Subject: Servo motor with holding brake for our machine axes

We build machine tools and need a brushless servo motor with a holding brake, 3,000 a year. It drives axes that start, stop and reverse all day, some of them vertical, so the load must stay up when power fails. It is a middle-priced product: cost matters, but a stopped machine costs us more.

Our 460 V drive gives 26 A continuously and 94 A at peak (amplitudes). We need 34 N m at standstill, 87 N m at peak and 7.1 kW at 3000 rpm. Rotor inertia must stay below 0.004 kg m², and slow feeds must run smoothly. The brake must hold 30 N m and release on 24 V. The drive reads a sine/cosine encoder with 1024 cycles a turn, and a thermostat contact.

The machine has an IEC FF165 face: 130 mm pilot, and four M10 bolts on 165 mm, tightened from the motor's side. Our couplings take a 32 x 80 mm shaft end with a 10 x 8 key and an M12 end thread. Belts pull 106 kgf at mid-shaft with 32 kgf of thrust at 3000 rpm, and bearings should last 20,000 hours. At 1000 rpm and below, allow 1500 N radial and 660 N inward.

Behind the mounting face we have 370 mm for the motor's body, with free space beyond it for cables, and 150 mm above the shaft centre. The limit is 30 kg, and fitters must be able to hoist it. Our cables end in an M40 eight-pole and an M23 seventeen-pole plug. They arrive from the front or the rear, so both connections must turn by half a turn.

The air is dry and dusty, 0 to 40 °C. IP50 will do, as we keep oil away from the shaft.

Your electric-motor works will build it. I understand that your lathes take 300 mm at most, and that no boring tool reaches the middle of a long tube.

# The design

## What the axis asks of the motor

- **Torque:** 34 N m lasting and 87 N m at peak. At 3000 rpm, 7100 W / 314 rad/s = 22.6 N m.
- **Belt pull:** the bearings' centres lie 14.5 and 255.5 mm behind the mounting face. 1500 N at mid-shaft loads the front one with 1500 × 295.5 / 241 = 1840 N and the rear one with 340 N.
- **Thrust:** 660 N inward, so one bearing must locate the rotor both ways.
- **Power failure:** springs must apply the brake, and current release it.

## A thin, long rotor

Torque grows with radius² × length, inertia with radius⁴ × length. At equal torque, a thinner rotor is therefore lighter to turn, until the length runs out.

| Choice | Taken | Alternative | Why it loses |
|---|---|---|---|
| Rotor | 67 mm across magnets, 203.2 mm stack | half the length, √2 times the diameter | inertia nearly doubles, to about 0.0065 kg m² |
| | | air-gap radius 30 instead of 34 mm | stack grows to 261 mm, motor to 387 mm |
| Winding | one coil on each of 12 teeth | coils that span a pole | each turn spans 37 mm instead of 25, and the ends cross |
| Brake | behind the rear bearing | behind the flange | service means pulling the rotor |
| Shaft | two pieces, shrunk together | one piece | 366.5 mm, but the lathe takes 300 |
| Power outlet | right-angled, along the shaft | upright | 76 mm above its pad must hold receptacle, plug and cable bend |
| Housing | aluminium, about 2.9 kg | the same in steel | adds 5.5 kg: 30.9 kg in all |

A solid steel cylinder of the rotor's size has ½πρLr⁴ = 0.0032 kg m². Shaft end, brake hub and disc bring it to about 0.0034.

## Torque from the air gap

34 N m over a 34 mm gap radius is 34 / (2π × 0.034² × 0.2032) = 23 kPa of shear, about the most that a totally enclosed magnet motor sustains; a heat run must prove it. Each coil has 19 turns of four 1.0 mm wires. At 26 A amplitude that is 18.4 A / 3.14 mm² = 5.9 A/mm².

Eight poles against twelve teeth cog every 15°. Four magnet rows, each turned on by 3.75°, cancel most of that. Moulded spacers set the angle, so it needs no jig. An aramid band holds the magnets, each of which pulls 0.032 kg × 314² × 0.0315 m = 100 N at full speed. It leaves 0.6 mm to the stator.

The flux alternates at 200 Hz, so the laminations are 0.35 mm thick.

## Holding the stator without a shoulder

A broach sizes the housing's bore. No tool can turn a shoulder deep inside, so a wire ring in a groove near the front stops the stack. The housing goes on at 200 °C with 0.22 mm of interference. At 125 °C aluminium has outgrown steel by 0.16 mm, and the bore's tolerance can take 0.02 mm more. The 0.04 mm left presses with about 1.5 MPa and holds some 800 N m at a friction of 0.1. The laminations' outside still needs a tolerance. A tab on the laminations only sets their angle.

## Shaft and bearings

The weakest section of the shaft end is at the keyway. Counting only a 27 mm core, 87 N m gives 23 MPa in torsion, and 1500 N at 19 mm gives 15 MPa in bending. Trebled for the notch, they combine to 3 × √(15² + 3 × 23²) = 128 MPa; C45 endures about 200 MPa of reversing stress.

The front 6207 locates the rotor between the flange's shoulder and a screwed cap. A retaining ring takes the inward thrust. The rear 6205 floats against a wave spring of about 135 N, so the shaft can grow with heat.

The tail's 26 mm plug is 0.04 mm oversize. With the loosest tolerances it still carries about 250 N m, against 47 N m from the brake.

## A brake that is tried on the bench

Twelve springs of 120 N press an armature and disc against an end plate. Two faces at 40.5 mm mean radius hold 2 × 0.3 × 1440 N × 0.0405 m = 35 N m, or 47 N m at a friction of 0.4. Three shouldered sleeves set the 0.2 mm gap, so nobody adjusts it. The magnet lies flat on the bearing carrier, which takes the coil's 30 W.

On its shrink fit alone, the brake hub could slide rearwards, into the encoder 2.2 mm behind it and at last out of the disc, which would drop a vertical load. A retaining ring on the tail shaft stops it after 0.6 mm. Spread over the shaft, the ring is 30.8 mm wide, so the hub's recess measures 31.5 mm. The 1.75 mm wall left round it sees 16 MPa at 47 N m. A cone on the shaft's end spreads the ring, and a tube pushes it home.

## What each piece is made of

3,000 a year pays for dies. On the castings, machining is left for seats, joint faces and holes.

| Pieces | Material | Process | What it asks of the shape |
|---|---|---|---|
| Front flange, rear cover | A356 | gravity die casting, machined | draft, 1 mm stock; suits their thick sections |
| Bearing carrier | A380 | pressure die casting, turned | 4 mm web, ribs, 0.5 mm stock |
| Housing | 6063-T6 | extruded, broached, turned | one section throughout |
| Bearing cap | 6061-T6 | turned | round steps |
| 570 laminations | M270-35A | stamped, bonded | peg holes serve as pilots |
| Stator ring | spring steel | bent | open hoop |
| End insulators, magnet spacers | PPS-GF40 | moulded | no undercuts |
| Slot liners, wedges | PPSU | extruded, cut | constant section |
| Shaft, tail shaft | C45 | turned, milled, ground | each under 300 mm |
| Rotor sleeves; balance rings | S355; brass C360 | turned | plain rings |
| Brake body | S235 | turned, milled, zinc plated | all pockets from one face |
| Armature; end plate | S235; C45 | laser-cut, ground | flat |
| Brake hub | C45 | turned, hobbed, broached | room for the hob to run out |
| Friction disc | resin-bonded friction lining | pressed, faced, broached | recesses formed in the mould |
| Brake sleeves | 11SMnPb30 | turned | same at both ends |
| Brake springs | stainless 301 | coiled | closed ends |
| Labels | PET | die-cut | rounded corners |

Bought, among others: magnets, bearings, encoder, brake coil, thermal switch, connectors, seals, keys and screws.

## Leads that let the cover come off

Phase leads of 4 mm² and the switch's leads pass windows in the carrier to sockets on the brake's end plate. The brake's leads have a socket there too. The receptacles' leads end in plugs, with slack to connect them while the cover is held aside. An earth lead runs to the carrier. Joint faces stay unpainted, so the whole case is earthed.

## Building and servicing it

1. Bond the stack, fit insulation, wind, add wedges, and shrink the housing on.
2. Shrink the rotor together, bond and band the magnets, magnetise, balance; add rear bearing, brake hub and the hub's retaining ring.
3. Fit the rotor to the flange with the front bearing and cap, then guide it into the stator.
4. Add carrier, wave spring, bench-built brake, sockets and encoder.
5. Plug in the leads and close the cover.

For service, eight screws release the cover. With the encoder and the winding's sockets off its end plate, three M5 screws release the brake as a unit. On a vertical axis the load must be lowered or propped before the brake or the motor comes off, since nothing else holds it.

## Check against the brief

The orders for bolting and service go into the manual.

| Target | Verdict |
|---|---|
| 34 and 87 N m; 7.1 kW at 3000 rpm | To be tested; estimate at 94 A is 98 N m. The voltage needed at 3000 rpm, against the drive's 460 V, is to be worked out |
| Smooth slow feed | To be tested |
| Inertia below 0.004 kg m² | Met, about 0.0034 |
| Brake 30 N m, released by 24 V | 35 N m at a friction of 0.3; lining and release to be tested |
| Encoder, thermostat contact | Met, 1024 sine/cosine cycles a turn; normally closed switch |
| FF165 face, shaft end | Met, 130 mm pilot, four 12 mm holes on 165 mm; 32 × 80 mm, 10 × 8 key, M12 |
| M10 bolts from the motor's side | Met with socket-head bolts, once the front lifting eye is out; 10.5 mm from bolt centre to housing, and the head needs 8. The motor stays on the hoist until the three bolts clear of that eye are tight; only then does the eye come out for the fourth. Removal goes in reverse |
| 20,000 h at 106 and 32 kgf | To be tested; estimate 22,000 h, without the grease, whose life when hot must be calculated |
| 1500 N radial, 660 N inward | Met; 1840 N on the front 6207, which bears 15.3 kN at rest; the ring's groove wall sees 6 MPa |
| 370 mm for the body | Met, 329 mm over the screw heads; turned rearwards, the power connector reaches 378 mm, into the cables' space |
| 150 mm above the shaft | Met, 136 mm |
| 30 kg, hoistable | Mass met, 25.4 kg. Hoisting not shown: the two M6 eyes need a maker's rating for this load at the sling's angle |
| Connections turn half a turn | Met, 180° each; M40 with eight contacts, M23 with seventeen |
| 0 to 40 °C | To be tested |
| IP50 | To be tested; the cap leaves 0.5 mm round the shaft, and the bearing's own seal stands behind it |
| 300 mm lathe, no deep boring | Met; longest turned piece 296 mm |
| Middle price | Not costed; dies and pieces must be priced before release |

Weak spots that stay open:

- **Heat:** the encoder may reach 119 °C in 40 °C air, and its limit is 125 °C. A heat run decides; if it fails, an encoder for more heat is needed.
- **Brake play:** the braked shaft can rock by about 23 minutes of arc, through tooth and sleeve clearances. The buyer must say whether the axes allow it.
- **Brake release:** the hot coil pulls an estimated 1750 N at 21.6 V, against about 1500 N of springs. The pull at the widest gap, 0.25 mm, is lower and must be calculated; under 1500 N, the coil must be stronger.
- **Oil:** the cap has a seat for a shaft seal, but none is fitted.

design.py (build123d, millimetres) builds the pieces and their assembly, and ends with product, the parts list, where each made piece names the folder of its shop programs. Its other words: bodies: what moves as one, the first standing still; joins: how the copies of a body hold; joints: a tree, each at 0 in the pose drawn; after: joints that move first; holds_by: the pair that keeps a setting, or hand, or load; stops: copies that meet at the end of a range; springs: their two ends; cables: drawn only; order: each copy with the way it comes from, and how far; show: about six seconds of the product at work; stands: false if it is held, hung or bolted down; mounted: what a wall, door or bench holds; part_of: the larger machine; yearly: how many are made in a year; spec: the ratings, loads, sizes and flows of such a product; drives: what moves each axis; tools: tool points with their payload; tolerances: datums, sizes and fits that matter, by piece. Part 1 of 3:

FILE: design.py
"""Low-inertia brushless servo motor, frame FF165, 203.2 stack, with holding brake and sine/cosine encoder.

The shaft runs along +x, with the flange's mounting face at x = 0. Round pieces are built about their own z,
which points to the shaft end; their own y points to the connectors. Names that end in _X are places along the shaft.
"""

import functools
from math import acos, cos, degrees, lcm, radians, sin, sqrt, tan
from types import SimpleNamespace

from build123d import *


# ---- Fits and allowances
LEAD = 0.5  # lead-in chamfer
ROOT = 0.5  # radius at turned shoulders
SLIP = 0.06  # off spigots
SHRINK, PLUG_FIT, HUB_FIT = 0.06, 0.04, 0.04  # on the ground seat for turned sleeves; on the tail's plug, whose socket is ground too; under the brake hub, near the middle of s6
STATOR_FIT = 0.22  # the housing goes on at 200 C; running at 125 C it grows 0.16 more than the steel, and still grips
BEARING_FIT = 0.006  # on bearing journals, near the middle of k5
KEY_FIT = 0.03  # off the keyway, the middle of P9
STOCK, POUR_STOCK = 0.5, 1  # on the machined faces of pressure and gravity die castings
CLEAR = {3: 3.4, 4: 4.5, 5: 5.5}  # clearance holes
PITCH = {3: 0.5, 4: 0.7, 5: 0.8, 6: 1.0, 12: 1.75}

# ---- Front flange, IEC 60072 FF165
FLANGE, FLANGE_T, FLANGE_CORNER, FLANGE_EDGE = 143.5, 14, 11, 2
AXIS_Z = FLANGE / 2
PILOT_D, PILOT_H = 130, 3.4
BOLT_CIRCLE, BOLT_HOLE = 165, 12
POCKET_DEPTH, POCKET_FROM, POCKET_TO, POCKET_CORNER, POCKET_BLEND = 9, 26.5, 50, 5, 1.5
FLANGE_WEB_FRONT, FLANGE_WEB_BACK, FLANGE_RIM_R, FLANGE_HUB_R, FLANGE_HUB_END, FLANGE_RIB = -3, -8, 61, 42, -26.5, 3.5
FLANGE_LIP_D = 63  # the shoulder behind the bearing's outer ring

# ---- Bearing cap: it clamps the front bearing's outer ring, and stays a little off the flange
CAP_D, CAP_FRONT, CAP_T, CAP_GAP, CAP_PLAY, CAP_BORE, CAP_RELIEF = 94, 3, 5, 0.2, 0.08, 36, 2
CAP_SCREW_R, CAP_THREAD, CAP_BOSS, CAP_SINK = 41, 10, (9, 9), 9  # boss: diameter, height; the countersink takes an ISO 10642 M4 head
SHAFT_SEAL = (47, 6)
CAP_SEAT = CAP_FRONT - CAP_T - CAP_GAP

# ---- Housing
HOUSING_L, HALF, ROUND_R, NOTCH = 267, 70, 72, 46.5
GROOVE_AT, RIB_FROM, HOUSING_EDGE = 29.5, 35.5, 1.5
TIE = (64.5, 41)  # the eight body screws
TIE_THREAD = 13
BORE = 130
SPIGOT_D, SPIGOT_L, SPIGOT_SEAT = 133, 8, 9
SEAL_CORD, SEAL_AT, SEAL_W, SEAL_DEPTH, SEAL_LEAD = 1.5, 3.5, 2.15, 1.2, 2
TAB_W, TAB_H, TAB_ANGLE = 5, 0.8, 60  # clocks the laminations in an extruded groove, where the wall is thick
DOWEL_AT, DOWEL_D, DOWEL_L, DOWEL_DEPTH = (34, 65.5), 3, 10, 6  # clocks the carrier
HOUSING_X = -FLANGE_T
CARRIER_X = HOUSING_X - HOUSING_L

# ---- Lifting eyes and labels
EYE_OUT, EYE_WIRE, EYE_RISE, EYE_COLLAR, EYE_COLLAR_H = 29, 4, 19.5, 12, 2.5
EYE_THREAD, EYE_SHANK = 6, 9
EYE_Y = 62.5
EYES = [(-45, -EYE_Y, 0), (-247, EYE_Y, 90)]  # x, y, turn of the ring
LABEL, LABEL_X, FILM, LABEL_CORNER = (35, 20), -263, 0.2, 3
NAMEPLATE, NAMEPLATE_X = (90, 28), -150  # on the far side

# ---- Stator: twelve teeth, one coil on each
STACK, STACK_X, SHEETS, SHEET_T = 203.2, -39, 570, 0.35  # bonding varnish fills the rest of the stack
STACK_END_X = STACK_X - STACK
STATOR_D, STATOR_BORE = BORE + STATOR_FIT, 69
HOOP_WIRE, HOOP_R, HOOP_ANGLE, HOOP_GROOVE = 1.5, 65.05, 345, 1.6  # the stack stops on a wire ring, since no boring bar reaches far enough to leave a shoulder
TEETH, TOOTH_W, SLOT_MOUTH, SLOT_FLOOR, SLOT_OPENING, SLOT_CORNER = 12, 10, 36.8, 57, 3, 0.5  # the floor is square to each tooth
HALF_PITCH = 180 / TEETH
PEG_R, PEG_ANGLES, PEG_HOLE, PEG_D, PEG_L = 61, (15, 165), 3.2, 3, 2.5
LINER_T, LINER_CUFF, LINER_BEND = 0.5, 3, 0.3  # cuff and lips leave 3.5 of creepage or more from wire to iron
WEDGE_T, WEDGE_W, WEDGE_STEM, WEDGE_CUFF = 0.6, 7.8, 1, 8  # its stem parts the two phases in a slot
YOKE_T, YOKE_R, CROWN_H, CROWN_EDGE = 2, 64, 5, 2  # end insulator
INNER_GUARD, OUTER_GUARD = (35.7, 1.2, 12, 9), (57.7, 1.2, 19, 10)  # radius, wall, width, height
COIL_FROM, COIL_TO, NEEDLE_LANE = 37.8, 56.4, 2.6  # the lane between two coils passes a winding needle 2.2 wide
COIL_IN = TOOTH_W / 2 + LINER_T + 0.05
TERMINAL_R, SOCKET_D, SOCKET_H, SHIELD_T, SHIELD_H = 60.5, 5.4, 5, 1.2, 12  # the shield stands between terminals and housing
TERMINALS = {"star": 315, "W": 326, "V": 334, "U": 345}  # angles
TERMINAL_PIN, TERMINAL_BARREL = (3, 2.3), (4, 4)  # diameter, length
SWITCH, SWITCH_TOOTH = (10, 6, 3), 75  # thermal switch

# ---- Bearings: bore, outside, width, outside of the inner ring
FRONT_BEARING, REAR_BEARING = (35, 72, 17, 46.5), (25, 52, 15, 33.6)  # 6207 and 6205
FRONT_BEARING_X, REAR_BEARING_X = -6, -248  # front faces
JOURNAL_RING = (35, 33, 1.5, 1.6, 3.9)  # DIN 471: seat, groove, thickness, groove width, band
WAVE_SPRING = SimpleNamespace(out=51.5, bore=44, t=0.6, waves=4, room=3.5, squeeze=0.2)  # 34 N/mm, so heat and tolerances leave 110 to 150 N
CREEP_RING, CREEP_RING_X = 51.5, REAR_BEARING_X - REAR_BEARING[2] / 2  # an O-ring keeps the floating outer ring from turning in the warm aluminium

# ---- Shaft, with an IEC 60072 shaft end and a DIN 6885 key
SHAFT_D, SHAFT_L, SHAFT_CHAMFER, KEY_ANGLE = 32, 80, 1, 145
KEY, KEYWAY_DEPTH, KEYWAY_CUTTER = (10, 8, 59), 5, 63
END_THREAD, END_THREAD_L = 12, 28
UNDERCUT = SimpleNamespace(r=0.6, depth=0.3, width=2.5, slope=15)  # DIN 509 E, so that a hub seats on the shoulder
COLLAR_D, SEAT_D = 43.5, 40
TAIL_X, TAIL_PLUG = -216, (26, 40)  # the lathe takes 300, so the tail is a second piece, shrunk in under the last rotor sleeve
TAIL_SHOULDER_D, TAIL_END_X = 31, -286.5
VENT_D, VENT_X = 2, TAIL_X + TAIL_PLUG[1]  # lets the air out ahead of the plug
TAPER_D, TAPER_L, TAPER, TAPER_THREAD_L = 9.25, 11.5, 1 / 10, 22  # encoder socket

# ---- Rotor: eight poles in four rows
POLES, ROWS, SLEEVE_D, MAGNET_T, MAGNET_W, BAND_T, BOND = 8, 4, 59, 4, 21, 0.4, 0.05
SKEW = 360 / lcm(TEETH, POLES) / ROWS  # from row to row, so that the rows' cogging cancels
SPACER_T, FINGER_L, FINGER_H = 1, 4, 2.2  # the rings that set the magnets' places and the skew
ROW = STACK / ROWS
MAGNET_PITCH = (STACK + SPACER_T) / ROWS
ROTOR_D = SLEEVE_D + 2 * MAGNET_T
BALANCE_D, BALANCE_T = 66, 3.5

# ---- Bearing carrier; z = 0 is the face that meets the housing
CARRIER_T, CARRIER_DENT = 6.5, 69
CUP_R, CUP_OUT_R, CUP_FLOOR, CARRIER_WEB = 61, 64.4, 15.5, 4
CARRIER_HUB_R, CARRIER_RIB = 32, 3
RIM_D, RIM_H, RIM_SEAL_AT, RIM_PLAY, COVER_SEAL = 129, 4.5, 2.2, 0.1, 126  # centres the cover and carries its O-ring
BRAKE_SEAT = REAR_BEARING_X - REAR_BEARING[2] - WAVE_SPRING.room - CARRIER_X
BRAKE_SEAT_R, BRAKE_BOSS = 53, (11, 9)  # boss: diameter, thread
NIB_ANGLES, NIB_W, NIB_H = (15, 135, 255), 6, 3.5  # three nibs centre the brake
WINDOW_R, WINDOW_W, WINDOWS = 56.8, 6, ((TERMINALS["W"], TERMINALS["U"] - TERMINALS["W"]), (82, 6))  # power and signal leads: first angle, span
EARTH_R, EARTH_ANGLE, EARTH_BOSS, EARTH_THREAD = 59.2, 225, 7.5, 9

# ---- Holding brake: a unit that is built and tried on the bench. Its magnet lies on the carrier, which takes the coil's heat
BRAKE_D, BRAKE_BORE, BRAKE_T, BRAKE_GAP = 108, 44, 22, 0.2  # the hot coil pulls 1750 N across the gap at 21.6 V
PLATE_T, PLATE_BORE, DISC_D, DISC_T, DISC_STOCK, ARMATURE_T, ARMATURE_BORE = 4, 58, 88, 5, 0.3, 6, 46
DISC_RECESS = (74, 0.4)  # diameter and depth; only the ring outside it rubs
COIL_GROOVE, LEAD_HOLE, LEAD_HOLE_AT, LEAD_HOLE_ANGLE = (31, 42, 15), 4, 11, 240  # inner and outer radius, depth; the leads leave by the rim
POST_R, POST_D, POST_PLAY, POST_BORE, POST_THREAD = 49, 9, 0.06, 4.3, 11.5  # the sleeves that guide the armature
POST_SPIGOT, POST_SEAT, POST_FIT = (6, 2.5), 3, 0.02  # diameter and length at both ends; depth of the seat; play
POST_ANGLES, BRAKE_SCREW_ANGLES, NOTCH_W = (90, 210, 332), (30, 150, 268), 9.5  # uneven, so that it goes together one way only
SPRING = SimpleNamespace(count=12, r=48, wire=1.5, outer=8, coils=7, free=22.2, pocket=8.5, depth=17)  # 120 N each: 35 N m at a friction of 0.3
MODULE, HUB_TEETH, BACKLASH, HUB_KEY, HUB_KEY_DEPTH = 1.5, 26, 0.05, (6, 6, 16), 3.5  # with the sleeves' play the shaft rocks 23 minutes of arc
DISC_BORE = 37  # the disc's teeth are short, to clear the fillets that the hob leaves
FLANK_STEPS = 6  # chords on a tooth's flank
HUB_BORE, HUB_SEAT_L, HUB_L, HUB_STEM, HUB_FACE, HUB_RECESS = 22, 18, 37.5, 35, 10, 31.5  # the hub's ring, 30.8 wide when spread, and the encoder's neck lie in the recess
HUB_RING, HUB_RING_PLAY = (22, 21, 1.2, 1.3, 2.8), 0.5  # DIN 471, listed like the journal's; the play lets it into its groove behind the longest hub seat
BRAKE_X = CARRIER_X + BRAKE_SEAT
POLE_X = BRAKE_X - BRAKE_T
ARMATURE_X = POLE_X - BRAKE_GAP
DISC_X = ARMATURE_X - ARMATURE_T
PLATE_X = DISC_X - DISC_T
HUB_X = REAR_BEARING_X - REAR_BEARING[2] - 1
HUB_RING_X = HUB_X - HUB_SEAT_L - HUB_RING_PLAY

# ---- Encoder; z = 0 is the back of the brake's end plate. It rides on the shaft, and only its spring coupling touches that plate
ENCODER_X = PLATE_X - PLATE_T
ENCODER = SimpleNamespace(d=54, length=14.5, neck=25, neck_l=15, shaft=14, screw_seat=8.5)
COUPLING = SimpleNamespace(t=0.3, bore=40, travel=1, stud=5, leg_r=31, width=9, screw_r=35.5)
PLUG, PLUG_ANGLE, PLUG_AT = (9, 5, 8), 70, 9  # width, thickness, length; where its socket lies

# ---- Sockets on the end plate, for the leads of the two receptacles; x is outward, and the plug comes from -y
FOOT_T, SOCKET_WALL = 2.3, 1
PHASE_SOCKET = SimpleNamespace(r=40.5, width=22.5, thick=9, level=10, back=17, mouth=-1, depth=7, tail=-12, pitch=7.5, screws=[(-7, -7), (7.5, -7)])
LEAD_SOCKET = SimpleNamespace(r=41.5, width=6.4, thick=6, level=3, back=7, mouth=-4, depth=5, tail=-9, pitch=2.2, screws=[(-6.2, 2)])
PHASE_SOCKET_ANGLE, BRAKE_SOCKET_ANGLE, SWITCH_SOCKET_ANGLE = 290, 215, 48
SOCKETS = [(PHASE_SOCKET, PHASE_SOCKET_ANGLE), (LEAD_SOCKET, BRAKE_SOCKET_ANGLE), (LEAD_SOCKET, SWITCH_SOCKET_ANGLE)]

# ---- Rear cover; z = 0 is its open face, which is bare and sits on the carrier's bare land
COVER_X = CARRIER_X - CARRIER_T
COVER_L, COVER_TAPER, COVER_EDGE, COVER_CORNER = 37.5, 3, 2, 5
PANEL, PANEL_HALF, PANEL_FLAT, PANEL_DROP, DIAGONAL, PAD = 69, 35.5, 26, 1, 68, 74
COVER_SCREW, SCREW_PAD = (63, 28.5), (7.6, 1.5)
COVER_FLOOR, COVER_SEAT, COVER_LEAD, PAD_HOLE_DEPTH = 3.5, 5, 0.9, 18

# ---- Rotatable right-angle receptacles; z = 0 is the pad, and the nose points along x. Each swivels half a turn, away from its neighbour
BASE_T, BASE_SEAT, BASE_THREAD, FLUTE = 5.5, 3.5, 5.3, 3
POWER = SimpleNamespace(  # M40 x 1.5, eight contacts
    x=-304.5, y=-15.3, base=36, holes=27, neck=17, neck_h=16.5, hole=19, bore=24, seal=26, upright=17.3, height=39.5, barrel=21.3, barrel_from=18, barrel_to=48.5,
    boss_at=31.5, boss=3, boss_span=42.2, nose=24.5, thread=40, pitch=1.5, insert=30, insert_from=33, swivel=(-180, 0))
FEEDBACK = SimpleNamespace(  # M23 x 1, seventeen contacts
    x=-300.5, y=21.3, base=25, holes=19.8, neck=12.3, neck_h=11.5, hole=8, bore=14, seal=17, upright=12.5, height=26.5, barrel=13.3, barrel_from=13, barrel_to=23,
    boss_at=18, boss=2, boss_span=24, nose=18, thread=23, pitch=1, insert=17, insert_from=20, swivel=(0, 180))
CONTACT_TAIL, INSERT_L, BUSH_WALL, BUSH_L = 3, 10, 0.8, 10.5
POWER_PIN, BRAKE_PIN, SIGNAL_PIN = 3.6, 2, 1


def polar(r, angle):
    return r * cos(radians(angle)), r * sin(radians(angle))


def turned(angle, x, y):
    c, s = polar(1, angle)
    return x * c - y * s, x * s + y * c


def from_behind(places):
    """Places as they lie on a piece that is turned over about x."""
    return [(x, -y) for x, y in places]


def eightfold(a, b):
    """A point, and its seven images in a square's lines of symmetry."""
    return [(sx * u, sy * v) for u, v in ((a, b), (b, a)) for sx in (1, -1) for sy in (1, -1)]


def square(side):
    return [(sx * side / 2, sy * side / 2) for sx, sy in ((1, 1), (-1, 1), (-1, -1), (1, -1))]


POWER_PINS = dict(zip(("PE", "W", "U", "V"), ((-4.5, -4.5), (-4.5, 4.5), (4.5, -4.5), (4.5, 4.5))))  # across and up
BRAKE_PINS = [(-2.5, -10.5), (2.5, -10.5), (-2.5, 10.5), (2.5, 10.5)]  # plus, minus, two spare
SIGNAL_PINS = [polar(6.2, 90 + k * 360 / 11) for k in range(11)] + [polar(3.2, 90 + k * 72) for k in range(5)] + [(0, 0)]
TIES, COVER_SCREWS = eightfold(*TIE), eightfold(*COVER_SCREW)
BOLTS = square(BOLT_CIRCLE / sqrt(2))
POSTS = [polar(POST_R, a) for a in POST_ANGLES]
BRAKE_SCREWS = [polar(POST_R, a) for a in BRAKE_SCREW_ANGLES]
SPRINGS = [polar(SPRING.r, (k + 0.5) * 360 / SPRING.count) for k in range(SPRING.count)]
CAP_SCREWS = [polar(CAP_SCREW_R, a + 22.5) for a in range(0, 360, 90)]
ENCODER_SCREWS = [(COUPLING.screw_r, 0), (-COUPLING.screw_r, 0)]
SOCKET_SCREWS = [turned(angle, size.r + u, v) for size, angle in SOCKETS for u, v in size.screws]
EARTH_AT = polar(EARTH_R, EARTH_ANGLE)
TOOTH_ANGLES = [HALF_PITCH * (2 * k + 1) for k in range(TEETH)]
SLOT_ANGLES = [HALF_PITCH * 2 * k for k in range(TEETH)]
LOW = (Align.CENTER, Align.CENTER, Align.MIN)
HIGH = (Align.CENTER, Align.CENTER, Align.MAX)


# ---------------------------------------------------------------- sketches that several pieces use

def outline(points, plane=Plane.XY):
    """A polygon; a third number rounds that corner."""
    with BuildSketch() as sketch:
        with BuildLine():
            Polyline(*[p[:2] for p in points], close=True)
        make_face()
        for u, v, radius in (p for p in points if len(p) > 2):
            fillet(sketch.vertices().sort_by_distance((u, v, 0))[0], radius)
    face = sketch.sketch.face()
    return plane * (face if face.normal_at().Z > 0 else -face)


def section(points):
    """Half a section, as radius and z, to revolve."""
    return outline(points, Plane.XZ)


def ring_section(bore, out, length, lead=LEAD, edge=LEAD):
    """A ring from z = 0 down, with its four edges broken."""
    r, R = bore / 2, out / 2
    return [(r + lead, 0), (R - edge, 0), (R, -edge), (R, edge - length), (R - edge, -length), (r + lead, -length), (r, lead - length), (r, -lead)]


def blind_hole(d, depth):
    """A tapped hole from z = 0 down: the thread at its major diameter, then the tap drill and its point."""
    core, drilled = (d - PITCH[d]) / 2, depth + 2 * PITCH[d]
    with BuildPart() as hole:
        revolve(section([(0, 0), (d / 2, 0), (d / 2, -depth), (core, -depth), (core, -drilled), (0, -drilled - core * tan(radians(20)))]), Axis.Z)
    return hole.part


def body_outline(dent=None):
    """The housing's outside: a round with flats, ribs for the screws and open corners. dent: how far the side grooves are filled."""
    with BuildSketch() as sketch:
        Circle(ROUND_R)
        Rectangle(2 * NOTCH, 2 * HALF)
        foot = sqrt(ROUND_R ** 2 - GROOVE_AT ** 2)
        rib = [(NOTCH, GROOVE_AT), (foot, GROOVE_AT), (HALF, RIB_FROM), (HALF, NOTCH), (NOTCH, NOTCH)]
        for sx, sy in square(2):
            add(outline([(sx * u, sy * v) for u, v in rib]))
        if dent:
            Rectangle(2 * dent, 2 * RIB_FROM)
        Rectangle(2 * HALF, 2 * HALF, mode=Mode.INTERSECT)
        fillet(sketch.vertices(), HOUSING_EDGE)
    return sketch.sketch


def spigot_profile(face, way, d=SPIGOT_D - SLIP, length=SPIGOT_L):
    """A turned spigot from its tip to the face that it seats on, and out; way: the side of the face that it stands on."""
    r, tip = d / 2, face + way * length
    return [(r - LEAD, tip), (r, tip - way * LEAD), (r, face, ROOT), (FLANGE / sqrt(2), face)]


def seal_groove(z, sealed=SPIGOT_D, inside=False):
    """For an O-ring at z that seals on this diameter; inside: the groove lies in a bore."""
    way = 1 if inside else -1
    root, mouth = sealed / 2 + way * SEAL_DEPTH, sealed / 2 - way
    return [(root, z - SEAL_W / 2), (mouth, z - SEAL_W / 2), (mouth, z + SEAL_W / 2), (root, z + SEAL_W / 2)]


def groove(ring, z, way=-1):
    """The groove of a retaining ring that bears at z."""
    seat, root, _, width, _ = ring
    mouth = seat / 2 + (1 if seat > root else -1)
    return [(root / 2, z), (mouth, z), (mouth, z + way * width), (root / 2, z + way * width)]


# ---------------------------------------------------------------- front flange

FRONT_BEARING_END = FRONT_BEARING_X - FRONT_BEARING[2]
FLANGE_FACE = [(PILOT_D / 2 - LEAD, PILOT_H), (PILOT_D / 2, PILOT_H - LEAD), (PILOT_D / 2, 0, ROOT), (FLANGE / sqrt(2), 0)]
FLANGE_BORE = [
    (CAP_D / 2 + 1, CAP_SEAT), (FRONT_BEARING[1] / 2 + LEAD, CAP_SEAT), (FRONT_BEARING[1] / 2, CAP_SEAT - LEAD), (FRONT_BEARING[1] / 2, FRONT_BEARING_END, ROOT),
    (FLANGE_LIP_D / 2 - 1, FRONT_BEARING_END)]
FLANGE_SEAL = seal_groove(-FLANGE_T - SEAL_AT)


@functools.cache
def flange_casting():
    """As it leaves the die, which parts at the back of the plate."""
    back, tip, seat, lip = -FLANGE_T - POUR_STOCK, -FLANGE_T - SPIGOT_L - POUR_STOCK, FRONT_BEARING[1] / 2 - POUR_STOCK, FLANGE_LIP_D / 2
    with BuildPart() as part:
        with BuildSketch(Plane.XY.offset(back)):
            RectangleRounded(FLANGE, FLANGE, FLANGE_CORNER)
        extrude(amount=FLANGE_T + 2 * POUR_STOCK, taper=1)
        # Pockets for the body screws, open to the edge
        apex, past = FLANGE / 2 - (POCKET_TO - POCKET_FROM), 4
        pocket = [(apex, POCKET_TO, POCKET_CORNER), (FLANGE / 2 + past, POCKET_FROM - past), (FLANGE / 2 + past, POCKET_TO)]
        for turn in range(0, 360, 90):
            for side in (1, -1):
                floor = Plane.XY.offset(-POCKET_DEPTH).rotated((0, 0, turn))
                extrude(outline([(p[0], side * p[1], *p[2:]) for p in pocket], floor), amount=POCKET_DEPTH + 2, taper=-2, mode=Mode.SUBTRACT)
        # Blends where they break out, and round the front edge
        fillet([edge for edge in part.edges() if edge.center().Z > -POCKET_DEPTH and abs(edge.tangent_at(0).Z) > 0.9 and FLANGE / 2 - 1 < max(abs(edge.center().X), abs(edge.center().Y))
                and min(abs(edge.center().X), abs(edge.center().Y)) < POCKET_TO + 1], POCKET_BLEND)
        with BuildPart(mode=Mode.INTERSECT) as plate:
            with BuildSketch(Plane.XY.offset(back)):
                RectangleRounded(FLANGE, FLANGE, FLANGE_CORNER)
            extrude(amount=FLANGE_T + 2 * POUR_STOCK)
            fillet(plate.faces().sort_by(Axis.Z)[-1].edges(), FLANGE_EDGE + POUR_STOCK)
        # Cored mounting holes
        with Locations(*[(x, y, back) for x, y in BOLTS]):
            Cone(BOLT_HOLE / 2 - 1.8, BOLT_HOLE / 2 - POUR_STOCK, FLANGE_T + 2 * POUR_STOCK, align=LOW, mode=Mode.SUBTRACT)
        # Pilot, web, bearing hub and spigot
        Cylinder(FLANGE_RIM_R + 2, 2 * FLANGE, mode=Mode.SUBTRACT)
        revolve(section([
            (lip, FRONT_BEARING_END + POUR_STOCK), (seat - 0.7, FRONT_BEARING_END + POUR_STOCK, 1), (seat, CAP_SEAT + POUR_STOCK), (CAP_D / 2 - 1, CAP_SEAT + POUR_STOCK), (CAP_D / 2, FLANGE_WEB_FRONT, 1),
            (FLANGE_RIM_R - 2, FLANGE_WEB_FRONT, 1), (FLANGE_RIM_R - 1, PILOT_H + POUR_STOCK), (PILOT_D / 2 + POUR_STOCK, PILOT_H + POUR_STOCK), (PILOT_D / 2 + POUR_STOCK + 0.2, POUR_STOCK),
            (SPIGOT_D / 2 + POUR_STOCK + 0.3, POUR_STOCK), (SPIGOT_D / 2 + POUR_STOCK + 0.3, back), (SPIGOT_D / 2 + POUR_STOCK, tip), (FLANGE_RIM_R + 1, tip), (FLANGE_RIM_R, FLANGE_WEB_BACK, 2),
            (FLANGE_HUB_R + 0.3, FLANGE_WEB_BACK, 2), (FLANGE_HUB_R - 0.7, FLANGE_HUB_END, 1.5), (lip + 0.3, FLANGE_HUB_END)]), Axis.Z)
        # Eight ribs from the hub to the rim, and on four of them a boss for a screw of the cap
        with BuildSketch(Plane.XY.offset(FLANGE_WEB_BACK + 1)):
            with PolarLocations((FLANGE_HUB_R + FLANGE_RIM_R) / 2, 8, 22.5):
                Rectangle(FLANGE_RIM_R - FLANGE_HUB_R + 5, FLANGE_RIB + 0.5)
        extrude(amount=-FLANGE_T - FLANGE_WEB_BACK - 3.5, taper=2)
        with Locations(*[(x, y, FLANGE_WEB_BACK + 1) for x, y in CAP_SCREWS]):
            Cone(CAP_BOSS[0] / 2 - 0.4, CAP_BOSS[0] / 2, CAP_BOSS[1] + 1, align=HIGH)
    return part.part


def make_front_flange():
    far, spigot = FLANGE / sqrt(2), spigot_profile(-FLANGE_T, -1)
    with BuildPart() as part:
        add(flange_casting())
        # Turned: pilot and mounting face, spigot with its seal groove, bearing seat
        revolve(section([(0, PILOT_H), *FLANGE_FACE, (far, PILOT_H + 2), (0, PILOT_H + 2)]), Axis.Z, mode=Mode.SUBTRACT)
        revolve(section([(FLANGE_RIM_R, spigot[0][1]), *spigot, (far, FLANGE_HUB_END), (FLANGE_RIM_R, FLANGE_HUB_END)]), Axis.Z, mode=Mode.SUBTRACT)
        revolve(section(FLANGE_SEAL), Axis.Z, mode=Mode.SUBTRACT)
        revolve(section([(0, PILOT_H), (FLANGE_BORE[0][0], PILOT_H), *FLANGE_BORE, (0, FLANGE_BORE[-1][1])]), Axis.Z, mode=Mode.SUBTRACT)
        with Locations(*BOLTS):
            Hole(BOLT_HOLE / 2)
        with Locations(*TIES):
            Hole(CLEAR[5] / 2)
        with Locations(*[(x, y, CAP_SEAT) for x, y in CAP_SCREWS]):
            add(blind_hole(4, CAP_THREAD), mode=Mode.SUBTRACT)
    return part.part


CAP_SPIGOT_R, CAP_BACK = (FRONT_BEARING[1] - CAP_PLAY) / 2, CAP_FRONT - CAP_T
CAP_OUTSIDE = [(CAP_D / 2 - LEAD, CAP_FRONT), (CAP_D / 2, CAP_FRONT - LEAD), (CAP_D / 2, CAP_BACK)]
CAP_SPIGOT = [(CAP_SPIGOT_R - LEAD, FRONT_BEARING_X), (CAP_SPIGOT_R, FRONT_BEARING_X + LEAD), (CAP_SPIGOT_R, CAP_BACK, ROOT), (CAP_D / 2, CAP_BACK)]
CAP_HOLLOW = [(FLANGE_LIP_D / 2, FRONT_BEARING_X), (FLANGE_LIP_D / 2, FRONT_BEARING_X + CAP_RELIEF, ROOT), (CAP_BORE / 2, FRONT_BEARING_X + CAP_RELIEF)]
CAP_SEAL_SEAT = [(SHAFT_SEAL[0] / 2 + LEAD, CAP_FRONT), (SHAFT_SEAL[0] / 2, CAP_FRONT - 2 * LEAD), (SHAFT_SEAL[0] / 2, CAP_FRONT - SHAFT_SEAL[1], ROOT), (CAP_BORE / 2, CAP_FRONT - SHAFT_SEAL[1])]


def make_bearing_cap():
    """z = 0 is the plane of the mounting face. Its lip runs close round the journal and shields the bearing."""
    with BuildPart() as part:
        revolve(section([*CAP_OUTSIDE[:-1], *CAP_SPIGOT[::-1], *CAP_HOLLOW, *CAP_SEAL_SEAT[::-1]]), Axis.Z)
        with Locations(*[(x, y, CAP_FRONT) for x, y in CAP_SCREWS]):
            CounterSinkHole(CLEAR[4] / 2, CAP_SINK / 2, counter_sink_angle=90)
    return part.part


# ---------------------------------------------------------------- housing

HOUSING_SEAT = [(SPIGOT_D / 2 + LEAD, 0), (SPIGOT_D / 2, -SEAL_LEAD), (SPIGOT_D / 2, -SPIGOT_SEAT, ROOT), (BORE / 2 + LEAD, -SPIGOT_SEAT), (BORE / 2 - LEAD, -SPIGOT_SEAT - 2 * LEAD)]
KEY_GROOVE = (TAB_W + 0.4, BORE / 2 + TAB_H + 0.2)  # width, and radius of its floor
HOOP_SEAT = groove((BORE, 2 * HOOP_R + HOOP_WIRE, HOOP_WIRE, HOOP_GROOVE, HOOP_WIRE), STACK_X - HOUSING_X + HOOP_WIRE)


def housing_hollow(d):
    """The bore with the groove for the laminations' tab."""
    with BuildSketch() as sketch:
        Circle(d / 2)
        with PolarLocations(KEY_GROOVE[1], 1, TAB_ANGLE):
            RectangleRounded(KEY_GROOVE[0], KEY_GROOVE[0], 0.4, align=(Align.MAX, Align.CENTER))
    return sketch.sketch


def make_housing():
    """Extruded; z = 0 is its front end."""
    with BuildPart() as part:
        extrude(body_outline(), amount=-HOUSING_L)
        extrude(housing_hollow(BORE), amount=-HOUSING_L, mode=Mode.SUBTRACT)
        # A seat for the spigot at each end
        seat = [(0, 0), *HOUSING_SEAT, (0, HOUSING_SEAT[-1][1])]
        revolve(section(seat), Axis.Z, mode=Mode.SUBTRACT)
        revolve(section([(p[0], -HOUSING_L - p[1], *p[2:]) for p in seat]), Axis.Z, mode=Mode.SUBTRACT)
        # Groove for the stator's ring
        revolve(section(HOOP_SEAT), Axis.Z, mode=Mode.SUBTRACT)
        with Locations(*TIES):
            add(blind_hole(5, TIE_THREAD), mode=Mode.SUBTRACT)
        with Locations(*[Location((x, y, -HOUSING_L), (180, 0, 0)) for x, y in TIES]):
            add(blind_hole(4, TIE_THREAD), mode=Mode.SUBTRACT)
        with Locations((*DOWEL_AT, -HOUSING_L)):
            Cylinder((DOWEL_D - 0.02) / 2, DOWEL_DEPTH + 1, align=LOW, mode=Mode.SUBTRACT)
        with Locations(*[Location((y, NOTCH, x - HOUSING_X), (-90, 0, 0)) for x, y, _ in EYES]):
            add(blind_hole(EYE_THREAD, EYE_SHANK + 1.5), mode=Mode.SUBTRACT)
    return part.part


# ---------------------------------------------------------------- bearing carrier

CARRIER_HUB_END = REAR_BEARING_X - CARRIER_X + LEAD
CARRIER_BORE = [(REAR_BEARING[1] / 2 + LEAD, CARRIER_HUB_END), (REAR_BEARING[1] / 2, CARRIER_HUB_END - LEAD), (REAR_BEARING[1] / 2, BRAKE_SEAT - 1)]
NIB_R, NIB_TOP = (BRAKE_D + SLIP) / 2, BRAKE_SEAT - NIB_H
BRAKE_NEST = [
    (NIB_R + LEAD, NIB_TOP), (NIB_R, NIB_TOP + LEAD), (NIB_R, BRAKE_SEAT, ROOT), (REAR_BEARING[1] / 2 + LEAD, BRAKE_SEAT), (REAR_BEARING[1] / 2 - LEAD, BRAKE_SEAT + 2 * LEAD)]
RIM = spigot_profile(-CARRIER_T, -1, RIM_D - RIM_PLAY, RIM_H)
RIM_TOP = RIM[0][1]
CARRIER_SEAL, RIM_SEAL = seal_groove(SEAL_AT), seal_groove(-CARRIER_T - RIM_SEAL_AT, RIM_D)
CREEP_GROOVE = seal_groove(CREEP_RING_X - CARRIER_X, REAR_BEARING[1], inside=True)


def lead_windows():
    """The cores that leave the two windows in the carrier's web."""
    with BuildPart() as part:
        with BuildSketch(Plane.XY.offset(CUP_FLOOR + CARRIER_WEB)):
            for first, span in WINDOWS:
                with BuildLine(mode=Mode.PRIVATE) as line:
                    CenterArc((0, 0), WINDOW_R, first, span)
                SlotArc(line.wire(), WINDOW_W)
        extrude(amount=-CARRIER_WEB - 3, taper=-3)
    return part.part


@functools.cache
def carrier_casting():
    """As it leaves the die, which parts at the front of the plate."""
    back, front, seat = -CARRIER_T - STOCK, CUP_FLOOR + CARRIER_WEB, REAR_BEARING[1] / 2 - STOCK
    pad, rim = BRAKE_SEAT - STOCK, RIM_D / 2 + STOCK
    with BuildPart() as part:
        extrude(Plane.XY.offset(STOCK) * body_outline(CARRIER_DENT), amount=-CARRIER_T - 2 * STOCK, taper=2)
        # Rim, cup, web and bearing hub
        Cylinder(RIM_D / 2, 2 * FLANGE, mode=Mode.SUBTRACT)
        revolve(section([
            (seat - 0.7, pad), (seat, CARRIER_HUB_END + STOCK), (CARRIER_HUB_R - 0.5, CARRIER_HUB_END + STOCK), (CARRIER_HUB_R + 0.2, front, 1.5),
            (CUP_OUT_R - 0.5, front, 2), (CUP_OUT_R, SPIGOT_L + STOCK), (SPIGOT_D / 2 + STOCK, SPIGOT_L + STOCK), (SPIGOT_D / 2 + STOCK + 0.3, STOCK),
            (SPIGOT_D / 2 + STOCK + 0.3, back), (rim + 0.2, back), (rim, RIM_TOP - STOCK), (CUP_R + 0.2, RIM_TOP - STOCK), (CUP_R - 0.8, CUP_FLOOR, 1),
            (BRAKE_SEAT_R + 0.3, CUP_FLOOR), (BRAKE_SEAT_R, pad)]), Axis.Z)
        # Nibs round the brake
        with BuildSketch(Plane.XY.offset(CUP_FLOOR + 1)):
            with PolarLocations(NIB_R - STOCK - 0.4, len(NIB_ANGLES), NIB_ANGLES[0]):
                RectangleRounded(CUP_R - NIB_R + 2.5, NIB_W, 1, align=(Align.MIN, Align.CENTER))
        extrude(amount=NIB_TOP - CUP_FLOOR - 1, taper=3)
        # Bosses for the brake screws, and six ribs
        with BuildSketch(Plane.XY.offset(front - 1)):
            with Locations(*BRAKE_SCREWS):
                Circle(BRAKE_BOSS[0] / 2)
        extrude(amount=BRAKE_SEAT + BRAKE_BOSS[1] - front + 1, taper=3)
        with BuildSketch(Plane.XY.offset(front - 1)):
            with PolarLocations((CARRIER_HUB_R + CUP_R) / 2 - 0.5, 6):
                RectangleRounded(CUP_R - CARRIER_HUB_R + 1, CARRIER_RIB + 0.5, 1)
        extrude(amount=CARRIER_RIB + 1, taper=3)
        # Boss for the earth screw
        with Locations((*EARTH_AT, RIM_TOP - STOCK)):
            Cone(EARTH_BOSS / 2, EARTH_BOSS / 2 + 0.6, CUP_FLOOR - RIM_TOP + 1, align=LOW)
        add(lead_windows(), mode=Mode.SUBTRACT)
    return part.part


def make_bearing_carrier():
    far, spigot = FLANGE / sqrt(2), spigot_profile(0, 1)
    with BuildPart() as part:
        add(carrier_casting())
        # Turned from the front: spigot and bearing seat, each with its O-ring groove
        revolve(section([(CUP_OUT_R + 0.3, CUP_FLOOR), (CUP_OUT_R + 0.3, SPIGOT_L, ROOT), *spigot, (far, CUP_FLOOR)]), Axis.Z, mode=Mode.SUBTRACT)
        revolve(section([(0, CARRIER_HUB_END + 1), (CARRIER_HUB_R, CARRIER_HUB_END + 1), (CARRIER_HUB_R, CARRIER_HUB_END), *CARRIER_BORE, (0, CARRIER_BORE[-1][1])]), Axis.Z, mode=Mode.SUBTRACT)
        # Turned from the back: the cover's land and rim, the brake's seat between its nibs
        revolve(section([(0, RIM_TOP), *RIM, (far, RIM_TOP - 1), (0, RIM_TOP - 1)]), Axis.Z, mode=Mode.SUBTRACT)
        revolve(section([(0, NIB_TOP), *BRAKE_NEST, (0, BRAKE_NEST[-1][1])]), Axis.Z, mode=Mode.SUBTRACT)
        for ring_groove in (CARRIER_SEAL, CREEP_GROOVE, RIM_SEAL):
            revolve(section(ring_groove), Axis.Z, mode=Mode.SUBTRACT)
        with Locations(*TIES):
            Hole(CLEAR[4] / 2)
        with Locations(*[(x, y, 1) for x, y in COVER_SCREWS]):
            Cylinder(4 / 2, CARRIER_T + 2, align=HIGH, mode=Mode.SUBTRACT)
        with Locations(*BRAKE_SCREWS):
            Hole(5 / 2)
        with Locations(DOWEL_AT):
            Hole((DOWEL_D + 0.2) / 2)
        with Locations(Location((*EARTH_AT, RIM_TOP), (180, 0, 0))):
            add(blind_hole(4, EARTH_THREAD), mode=Mode.SUBTRACT)
    return part.part


# ---------------------------------------------------------------- rear cover

def cover_outline(top):
    """Four panels with diagonals between them; the upper panel rises to top and carries the connectors."""
    inner, edge = DIAGONAL * sqrt(2) - PANEL_HALF, PANEL - PANEL_DROP
    side = [(inner, -PANEL_HALF, 2), (edge, -PANEL_HALF, COVER_CORNER), (PANEL, -PANEL_FLAT), (PANEL, PANEL_FLAT), (edge, PANEL_HALF, COVER_CORNER), (inner, PANEL_HALF, 2)]
    pad = [(PANEL_HALF, inner, 2), (PANEL_HALF, top), (-PANEL_HALF, top), (-PANEL_HALF, inner, 2)]
    return side + pad + [(-p[0], -p[1], *p[2:]) for p in side] + [(p[1], -p[0], *p[2:]) for p in side]


@functools.cache
def cover_casting():
    """As it leaves the die, which parts at the open face."""
    with BuildPart() as part:
        extrude(outline(cover_outline(PAD + 10), Plane.XY.offset(POUR_STOCK)), amount=-COVER_L - POUR_STOCK, taper=COVER_TAPER)
        split(bisect_by=Plane(origin=(0, PAD + POUR_STOCK, -COVER_L), z_dir=(0, -cos(radians(1)), sin(radians(1)))))
        fillet(part.faces().sort_by(Axis.Z)[0].edges(), COVER_EDGE)
        with Locations(*[(x, y, COVER_EDGE - COVER_L) for x, y in COVER_SCREWS]):
            Cone(SCREW_PAD[0] / 2 - 0.2, SCREW_PAD[0] / 2, SCREW_PAD[1] + COVER_EDGE, align=HIGH)
        # The room inside
        mouth, floor = RIM_D / 2 - 0.8, COVER_FLOOR - COVER_L
        revolve(section([(0, POUR_STOCK), (mouth, POUR_STOCK), (mouth + floor * tan(radians(2)), floor, 2), (0, floor)]), Axis.Z, mode=Mode.SUBTRACT)
    return part.part


def pad_place(size, u=0, v=0):
    """A point on the connector pad, in the cover's coordinates."""
    return size.y + v, PAD, size.x + u - COVER_X


def make_rear_cover():
    with BuildPart() as part:
        add(cover_casting())
        # Milled: the open face, the seat for the carrier's rim, and the pad
        Box(2 * FLANGE, 2 * FLANGE, 2, align=LOW, mode=Mode.SUBTRACT)
        r = RIM_D / 2
        revolve(section([(0, 0), (r + COVER_LEAD * tan(radians(30)), 0), (r, -COVER_LEAD), (r, -COVER_SEAT), (0, -COVER_SEAT)]), Axis.Z, mode=Mode.SUBTRACT)
        with Locations((0, PAD + 2, 0)):
            Box(FLANGE, 4, FLANGE, mode=Mode.SUBTRACT)
        with Locations(*COVER_SCREWS):
            Hole(CLEAR[4] / 2)
        # Under each connector a hole for the leads and four threads
        for size in (POWER, FEEDBACK):
            with Locations(Location(pad_place(size), (-90, 0, 0))):
                Cylinder(size.hole / 2, PAD_HOLE_DEPTH, align=HIGH, mode=Mode.SUBTRACT)
            with Locations(*[Location(pad_place(size, u, v), (-90, 0, 0)) for u, v in square(size.holes)]):
                add(blind_hole(3, BASE_THREAD), mode=Mode.SUBTRACT)
    return part.part


# ---------------------------------------------------------------- stator

def slot_outline(inset=0, corner=SLOT_CORNER):
    """Round a slot that points along x, from one edge of its opening to the other, at this distance from the iron."""
    flank, mouth, floor = TOOTH_W / 2 + inset, SLOT_MOUTH + inset, SLOT_FLOOR - inset
    half = [(mouth, -SLOT_OPENING / 2), (mouth, flank / cos(radians(HALF_PITCH)) - mouth * tan(radians(HALF_PITCH))), (*turned(-HALF_PITCH, floor, flank), corner)]
    return half + [(floor / cos(radians(HALF_PITCH)), 0)] + [(p[0], -p[1], *p[2:]) for p in half[::-1]]


SLOT = [(STATOR_BORE / 2 - 2, -SLOT_OPENING / 2), *slot_outline(), (STATOR_BORE / 2 - 2, SLOT_OPENING / 2)]


def make_stator_lamination():
    with BuildPart() as part:
        with BuildSketch():
            Circle(STATOR_D / 2)
            with PolarLocations(BORE / 2, 1, TAB_ANGLE):
                Rectangle(2 * TAB_H, TAB_W)
            Circle(STATOR_BORE / 2, mode=Mode.SUBTRACT)
            with PolarLocations(0, TEETH):
                add(outline(SLOT), mode=Mode.SUBTRACT)
            with Locations(*[polar(PEG_R, a) for a in PEG_ANGLES]):
                Circle(PEG_HOLE / 2, mode=Mode.SUBTRACT)
        extrude(amount=SHEET_T)
    return part.part


def make_stator_ring():
    """As it sits in its groove, with its gap toward y."""
    with BuildPart() as part:
        with BuildSketch(Plane.YZ.rotated((0, 0, 180 - HOOP_ANGLE / 2))):
            with Locations((HOOP_R, 0)):
                Circle(HOOP_WIRE / 2)
        revolve(axis=Axis.Z, revolution_arc=HOOP_ANGLE)
    return part.part


def make_end_insulator():
    """Lies on the end of the stack at z = 0 and grows toward -z."""
    with BuildPart() as part:
        with BuildSketch():
            Circle(YOKE_R)
            Circle(STATOR_BORE / 2 + 0.5, mode=Mode.SUBTRACT)
            with PolarLocations(0, TEETH):
                add(outline(SLOT), mode=Mode.SUBTRACT)
        extrude(amount=-YOKE_T)
        # On each tooth a rounded crown for the wire, cored from below, between two guards
        first, last, half = INNER_GUARD[0], OUTER_GUARD[0], TOOTH_W / 2
        crown = [(-half, -0.5), (half, -0.5), (half, -CROWN_H, CROWN_EDGE), (-half, -CROWN_H, CROWN_EDGE)]
        for angle in TOOTH_ANGLES:
            extrude(Rot(0, 0, angle) * outline(crown, Plane.YZ.offset(first)), amount=last - first)
        with BuildSketch():
            with PolarLocations((first + last) / 2, TEETH, HALF_PITCH):
                Rectangle(last - first - 2 * YOKE_T, TOOTH_W - 2 * YOKE_T)
        extrude(amount=YOKE_T - CROWN_H, taper=2, mode=Mode.SUBTRACT)
        for radius, wall, width, height in (INNER_GUARD, OUTER_GUARD):
            with BuildSketch(Plane.XY.offset(-YOKE_T)):
                with PolarLocations(radius, TEETH, HALF_PITCH):
                    Rectangle(wall, width)
            extrude(amount=YOKE_T - height, taper=1)
        # Shield and sockets for the terminals, and two pegs for the stack
        shield = [(YOKE_R - SHIELD_T - 0.2, -YOKE_T), (YOKE_R, -YOKE_T), (YOKE_R - 0.1, -SHIELD_H), (YOKE_R - SHIELD_T, -SHIELD_H)]
        revolve(Rot(0, 0, TERMINALS["star"] - 5) * section(shield), Axis.Z, TERMINALS["U"] - TERMINALS["star"] + 10)
        with Locations(*[(*polar(TERMINAL_R, a), -YOKE_T) for a in TERMINALS.values()]):
            Cone(SOCKET_D / 2 - 0.1, SOCKET_D / 2, SOCKET_H - YOKE_T, align=HIGH)
            Cylinder(TERMINAL_PIN[0] / 2, SOCKET_H, align=HIGH, mode=Mode.SUBTRACT)
        with Locations(*[polar(PEG_R, a) for a in PEG_ANGLES]):
            Cone(PEG_D / 2, PEG_D / 2 - 0.2, PEG_L, align=LOW)
    return part.part


LINER_L, WEDGE_L = STACK + 2 * LINER_CUFF, STACK + 2 * WEDGE_CUFF
LINER = slot_outline(0, LINER_BEND + LINER_T) + slot_outline(LINER_T, LINER_BEND)[::-1]
WEDGE_FROM, WEDGE_TO = SLOT_MOUTH + LINER_T, (SLOT_FLOOR - LINER_T) / cos(radians(HALF_PITCH)) - 0.3
WEDGE_HALF = [(WEDGE_FROM, WEDGE_W / 2), (WEDGE_FROM + WEDGE_T, WEDGE_W / 2), (WEDGE_FROM + WEDGE_T, WEDGE_STEM / 2), (WEDGE_TO, WEDGE_STEM / 2)]
WEDGE = WEDGE_HALF + [(x, -y) for x, y in WEDGE_HALF[::-1]]


def make_slot_liner():
    """An insulating channel round the whole slot, with lips under the tooth tips."""
    with BuildPart() as part:
        extrude(outline(LINER), amount=LINER_L)
    return part.part


def make_slot_wedge():
    """A tee: its bar laps the liner's lips, and its stem stands in the needle's lane."""
    with BuildPart() as part:
        extrude(outline(WEDGE), amount=WEDGE_L)
    return part.part


def coil_build(r):
    """How thick the winding lies on the tooth at that radius."""
    return r * tan(radians(HALF_PITCH)) - NEEDLE_LANE / 2 / cos(radians(HALF_PITCH)) - COIL_IN


def make_coil():
    """Round a tooth that points along x; z = 0 is the middle of the stack. A needle lays its four strands one after the other; their copper takes 38 % of the slot."""
    length, bend = STACK + 2 * CROWN_H, CROWN_EDGE + LINER_T
    with BuildPart() as part:
        for r in (COIL_FROM, COIL_TO):
            with BuildSketch(Plane.YZ.offset(r)):
                RectangleRounded(2 * (COIL_IN + coil_build(r)), length + 2 * coil_build(r), bend + coil_build(r))
        loft(ruled=True)
        with BuildSketch(Plane.YZ):
            RectangleRounded(2 * COIL_IN, length, bend)
        extrude(amount=BORE, mode=Mode.SUBTRACT)
    return part.part


def make_terminal():
    (pin, pin_l), (barrel, barrel_l) = TERMINAL_PIN, TERMINAL_BARREL
    with BuildPart() as part:
        revolve(section([(0, pin_l), (pin / 2 - 0.3, pin_l), (pin / 2 - 0.05, pin_l - 0.4), (pin / 2 - 0.05, 0), (barrel / 2, 0), (barrel / 2, -barrel_l), (0, -barrel_l)]), Axis.Z)
    return part.part


def make_thermal_switch():
    with BuildPart() as part:
        Box(*SWITCH, align=HIGH)
        fillet(part.faces().sort_by(Axis.Z)[0].edges(), 1)
    return part.part


# ---------------------------------------------------------------- rotor

JOURNAL_R, SEAT_R = (FRONT_BEARING[0] + BEARING_FIT) / 2, (SEAT_D + SHRINK) / 2
COLLAR_END = STACK_X + BALANCE_T
UNDERCUT_R = SHAFT_D / 2 - UNDERCUT.depth
SHAFT_END = [(SHAFT_D / 2 - SHAFT_CHAMFER, SHAFT_L), (SHAFT_D / 2, SHAFT_L - SHAFT_CHAMFER), (SHAFT_D / 2, UNDERCUT.width)]
SHAFT_UNDERCUT = [(UNDERCUT_R, UNDERCUT.width - UNDERCUT.depth / tan(radians(UNDERCUT.slope))), (UNDERCUT_R, 0, UNDERCUT.r)]
SHAFT_JOURNAL = [
    (JOURNAL_R - 0.2, 0), (JOURNAL_R, -0.5), (JOURNAL_R, FRONT_BEARING_END, ROOT), (COLLAR_D / 2 - LEAD, FRONT_BEARING_END), (COLLAR_D / 2, FRONT_BEARING_END - LEAD)]
SHAFT_REAR = [(SEAT_R - LEAD, TAIL_X), (SEAT_R, TAIL_X + LEAD), (SEAT_R, COLLAR_END, ROOT), (COLLAR_D / 2 - 0.3, COLLAR_END), (COLLAR_D / 2, COLLAR_END + 0.3)]
SHAFT_SOCKET = [(TAIL_PLUG[0] / 2 + LEAD, TAIL_X), (TAIL_PLUG[0] / 2, TAIL_X + LEAD), (TAIL_PLUG[0] / 2, TAIL_X + TAIL_PLUG[1] + 2, ROOT), (TAIL_PLUG[0] / 2 - 1, TAIL_X + TAIL_PLUG[1] + 2)]
KEY_FROM = SHAFT_L - KEY[2]
KEYWAY_FLOOR, KEYWAY_W = SHAFT_D / 2 - KEYWAY_DEPTH, KEY[0] - KEY_FIT

def make_shaft():
    """z = 0 is the shoulder in the plane of the mounting face."""
    with BuildPart() as part:
        revolve(section([(0, SHAFT_L), *SHAFT_END, *SHAFT_UNDERCUT, *SHAFT_JOURNAL, *SHAFT_REAR[::-1], *SHAFT_SOCKET, (0, SHAFT_SOCKET[-1][1])]), Axis.Z)
        revolve(section(groove(JOURNAL_RING, FRONT_BEARING_X, 1)), Axis.Z, mode=Mode.SUBTRACT)
        # The keyway is open at the tip and runs out toward the motor
        with BuildSketch(Plane.YZ):
            with Locations((KEYWAY_FLOOR + KEYWAY_CUTTER / 2, KEY_FROM + SHAFT_L / 2)):
                SlotCenterToCenter(SHAFT_L, KEYWAY_CUTTER, rotation=90)
        extrude(amount=KEYWAY_W / 2, both=True, mode=Mode.SUBTRACT)
        with Locations(Location((0, 0, VENT_X), (0, -90, 0))):
            Cylinder(VENT_D / 2, SEAT_D, align=LOW, mode=Mode.SUBTRACT)
        with Locations((0, 0, SHAFT_L)):
            add(blind_hole(END_THREAD, END_THREAD_L), mode=Mode.SUBTRACT)
    return part.part


PLUG_R, REAR_JOURNAL_R, HUB_SEAT_R = (TAIL_PLUG[0] + PLUG_FIT) / 2, (REAR_BEARING[0] + BEARING_FIT) / 2, (HUB_BORE + HUB_FIT) / 2
TAIL_SEAT_END, TAIL_JOURNAL, TAIL_HUB, TAIL_END = (x - TAIL_X for x in (STACK_END_X - BALANCE_T - LEAD, REAR_BEARING_X, HUB_X, TAIL_END_X))
TAIL_FRONT = [(PLUG_R - LEAD, TAIL_PLUG[1]), (PLUG_R, TAIL_PLUG[1] - 2 * LEAD), (PLUG_R, 0, ROOT), (SEAT_R - LEAD, 0), (SEAT_R, -LEAD)]
TAIL_REAR = [
    (HUB_SEAT_R - LEAD, TAIL_END), (HUB_SEAT_R, TAIL_END + LEAD), (HUB_SEAT_R, TAIL_HUB, ROOT), (REAR_JOURNAL_R - 0.3, TAIL_HUB), (REAR_JOURNAL_R, TAIL_HUB + 0.3),
    (REAR_JOURNAL_R, TAIL_JOURNAL, ROOT), (TAIL_SHOULDER_D / 2, TAIL_JOURNAL), (TAIL_SHOULDER_D / 2, TAIL_SEAT_END, ROOT), (SEAT_R - LEAD, TAIL_SEAT_END), (SEAT_R, TAIL_SEAT_END + LEAD)]
TAIL_TAPER = [(TAPER_D / 2 + 0.3, TAIL_END), (TAPER_D / 2 - 0.3 * TAPER / 2, TAIL_END + 0.3), ((TAPER_D - TAPER_L * TAPER) / 2, TAIL_END + TAPER_L)]


def make_tail_shaft():
    """Carries the rear bearing, the brake hub and the encoder; z = 0 meets the end of the shaft. Its seats are ground once it is shrunk in."""
    with BuildPart() as part:
        revolve(section([(0, TAIL_PLUG[1]), *TAIL_FRONT, *TAIL_REAR[::-1], *TAIL_TAPER, (0, TAIL_TAPER[-1][1])]), Axis.Z)
        revolve(section(groove(HUB_RING, HUB_RING_X - TAIL_X)), Axis.Z, mode=Mode.SUBTRACT)
        with BuildSketch(Plane.ZX.offset(HUB_BORE / 2 - HUB_KEY_DEPTH)):
            with Locations((TAIL_HUB - HUB_SEAT_L / 2, 0)):
                SlotOverall(HUB_KEY[2], HUB_KEY[0])
        extrude(amount=HUB_KEY[1], mode=Mode.SUBTRACT)
        with Locations(Location((0, 0, TAIL_END), (180, 0, 0))):
            add(blind_hole(5, TAPER_THREAD_L), mode=Mode.SUBTRACT)
    return part.part


SLEEVE = ring_section(SEAT_D, SLEEVE_D, ROW, edge=0.3)
BALANCE_RING = ring_section(SEAT_D, BALANCE_D, BALANCE_T, edge=0.3)


def make_rotor_sleeve():
    with BuildPart() as part:
        revolve(section(SLEEVE), Axis.Z)
    return part.part


def make_balance_ring():
    with BuildPart() as part:
        revolve(section(BALANCE_RING), Axis.Z)
    return part.part


MAGNET_L = MAGNET_PITCH - SPACER_T - BOND


def make_magnet():
    with BuildPart() as part:
        with BuildSketch():
            Circle(ROTOR_D / 2)
            Circle(SLEEVE_D / 2 + BOND, mode=Mode.SUBTRACT)
            Rectangle(ROTOR_D, MAGNET_W, align=(Align.MIN, Align.CENTER), mode=Mode.INTERSECT)
        extrude(amount=-MAGNET_L)
    return part.part


SPACER_R = ROTOR_D / 2 - 0.1


def make_magnet_spacer():
    """A ring between two rows. Its fingers stand between the poles, those on the back turned on by the skew; it fits either way round."""
    foot, gap = SLEEVE_D / 2 + BOND, radians(180 / POLES)
    finger = [(r, side * (r * tan(gap) - (MAGNET_W / 2 + BOND) / cos(gap))) for r, side in ((foot + 0.1, -1), (foot + FINGER_H, -1), (foot + FINGER_H, 1), (foot + 0.1, 1))]
    with BuildPart() as part:
        with BuildSketch():
            Circle(SPACER_R)
            Circle(foot, mode=Mode.SUBTRACT)
        extrude(amount=-SPACER_T)
        for z, way, turn in ((0, 1, 0), (-SPACER_T, -1, SKEW)):
            with BuildSketch(Plane.XY.offset(z)):
                with PolarLocations(0, POLES, 180 / POLES + turn):
                    add(outline(finger))
            extrude(amount=way * FINGER_L, taper=1)
    return part.part


def make_rotor_band():
    with BuildPart() as part:
        with BuildSketch():
            Circle(ROTOR_D / 2 + BAND_T)
            Circle(ROTOR_D / 2 + BOND / 2, mode=Mode.SUBTRACT)
        extrude(amount=-STACK)
    return part.part


def make_shaft_key():
    """DIN 6885 B; it lies on y = 0."""
    with BuildPart() as part:
        Box(*KEY, align=(Align.CENTER, Align.MIN, Align.MIN))
        chamfer(part.edges(), 0.4)
    return part.part


def make_hub_key():
    """DIN 6885 A; it lies on y = 0."""
    with BuildPart() as part:
        with BuildSketch(Plane.ZX):
            SlotOverall(HUB_KEY[2] - 0.2, HUB_KEY[0])
        extrude(amount=HUB_KEY[1])
    return part.part


# ---------------------------------------------------------------- holding brake

HUB_D = MODULE * (HUB_TEETH + 2)
HUB_OUTSIDE = [
    (HUB_STEM / 2 - LEAD, 0), (HUB_STEM / 2, -LEAD), (HUB_STEM / 2, HUB_FACE - HUB_L, ROOT), (HUB_D / 2 - LEAD, HUB_FACE - HUB_L), (HUB_D / 2, HUB_FACE - HUB_L - LEAD),
    (HUB_D / 2, 2 * LEAD - HUB_L), (HUB_D / 2 - 2 * LEAD, -HUB_L)]
HUB_INSIDE = [(HUB_RECESS / 2, -HUB_L), (HUB_RECESS / 2, -HUB_SEAT_L, ROOT), (HUB_BORE / 2, -HUB_SEAT_L), (HUB_BORE / 2, -LEAD), (HUB_BORE / 2 + LEAD, 0)]
HUB_KEYWAY = HUB_BORE / 2 - HUB_KEY_DEPTH + HUB_KEY[1] + 0.3
BRAKE_BLANK = ring_section(BRAKE_BORE, BRAKE_D, BRAKE_T)
POST_L, POST_SPIGOT_R, POST_LEAD = DISC_T + ARMATURE_T + BRAKE_GAP, (POST_SPIGOT[0] - POST_FIT) / 2, 0.3
POST_END = [(POST_SPIGOT_R - POST_LEAD, POST_SPIGOT[1]), (POST_SPIGOT_R, POST_SPIGOT[1] - POST_LEAD), (POST_SPIGOT_R, 0, 0.25), (POST_D / 2 - 0.2, 0), (POST_D / 2, -0.2)]


def teeth_outline(root, tip, backlash):
    """Involute teeth at 20 degrees, with a tooth on +x."""
    pitch_r, pressure = MODULE * HUB_TEETH / 2, radians(20)
    base = pitch_r * cos(pressure)

    def half_tooth(r):
        roll = acos(min(base / r, 1))
        return 90 / HUB_TEETH + degrees(-backlash / 2 / pitch_r + tan(pressure) - pressure - tan(roll) + roll)

    foot = max(root, base)
    radii = sorted({root, *(foot + (tip - foot) * (k / FLANK_STEPS) ** 1.5 for k in range(FLANK_STEPS + 1))})
    tooth = [(r, -half_tooth(r)) for r in radii] + [(r, half_tooth(r)) for r in radii[::-1]]
    return [polar(r, a + k * 360 / HUB_TEETH) for k in range(HUB_TEETH) for r, a in tooth]


DISC_TEETH = teeth_outline(DISC_BORE / 2, HUB_D / 2 + MODULE / 4, -BACKLASH)


def make_brake_hub():
    with BuildPart() as part:
        revolve(section([*HUB_OUTSIDE, *HUB_INSIDE]), Axis.Z)
        extrude(outline(teeth_outline(MODULE * (HUB_TEETH - 2.5) / 2, HUB_D / 2 + 0.1, BACKLASH)), amount=-HUB_L, mode=Mode.INTERSECT)
        Box(HUB_KEYWAY, HUB_KEY[0], HUB_SEAT_L + 1, align=(Align.MIN, Align.CENTER, Align.MAX), mode=Mode.SUBTRACT)
    return part.part
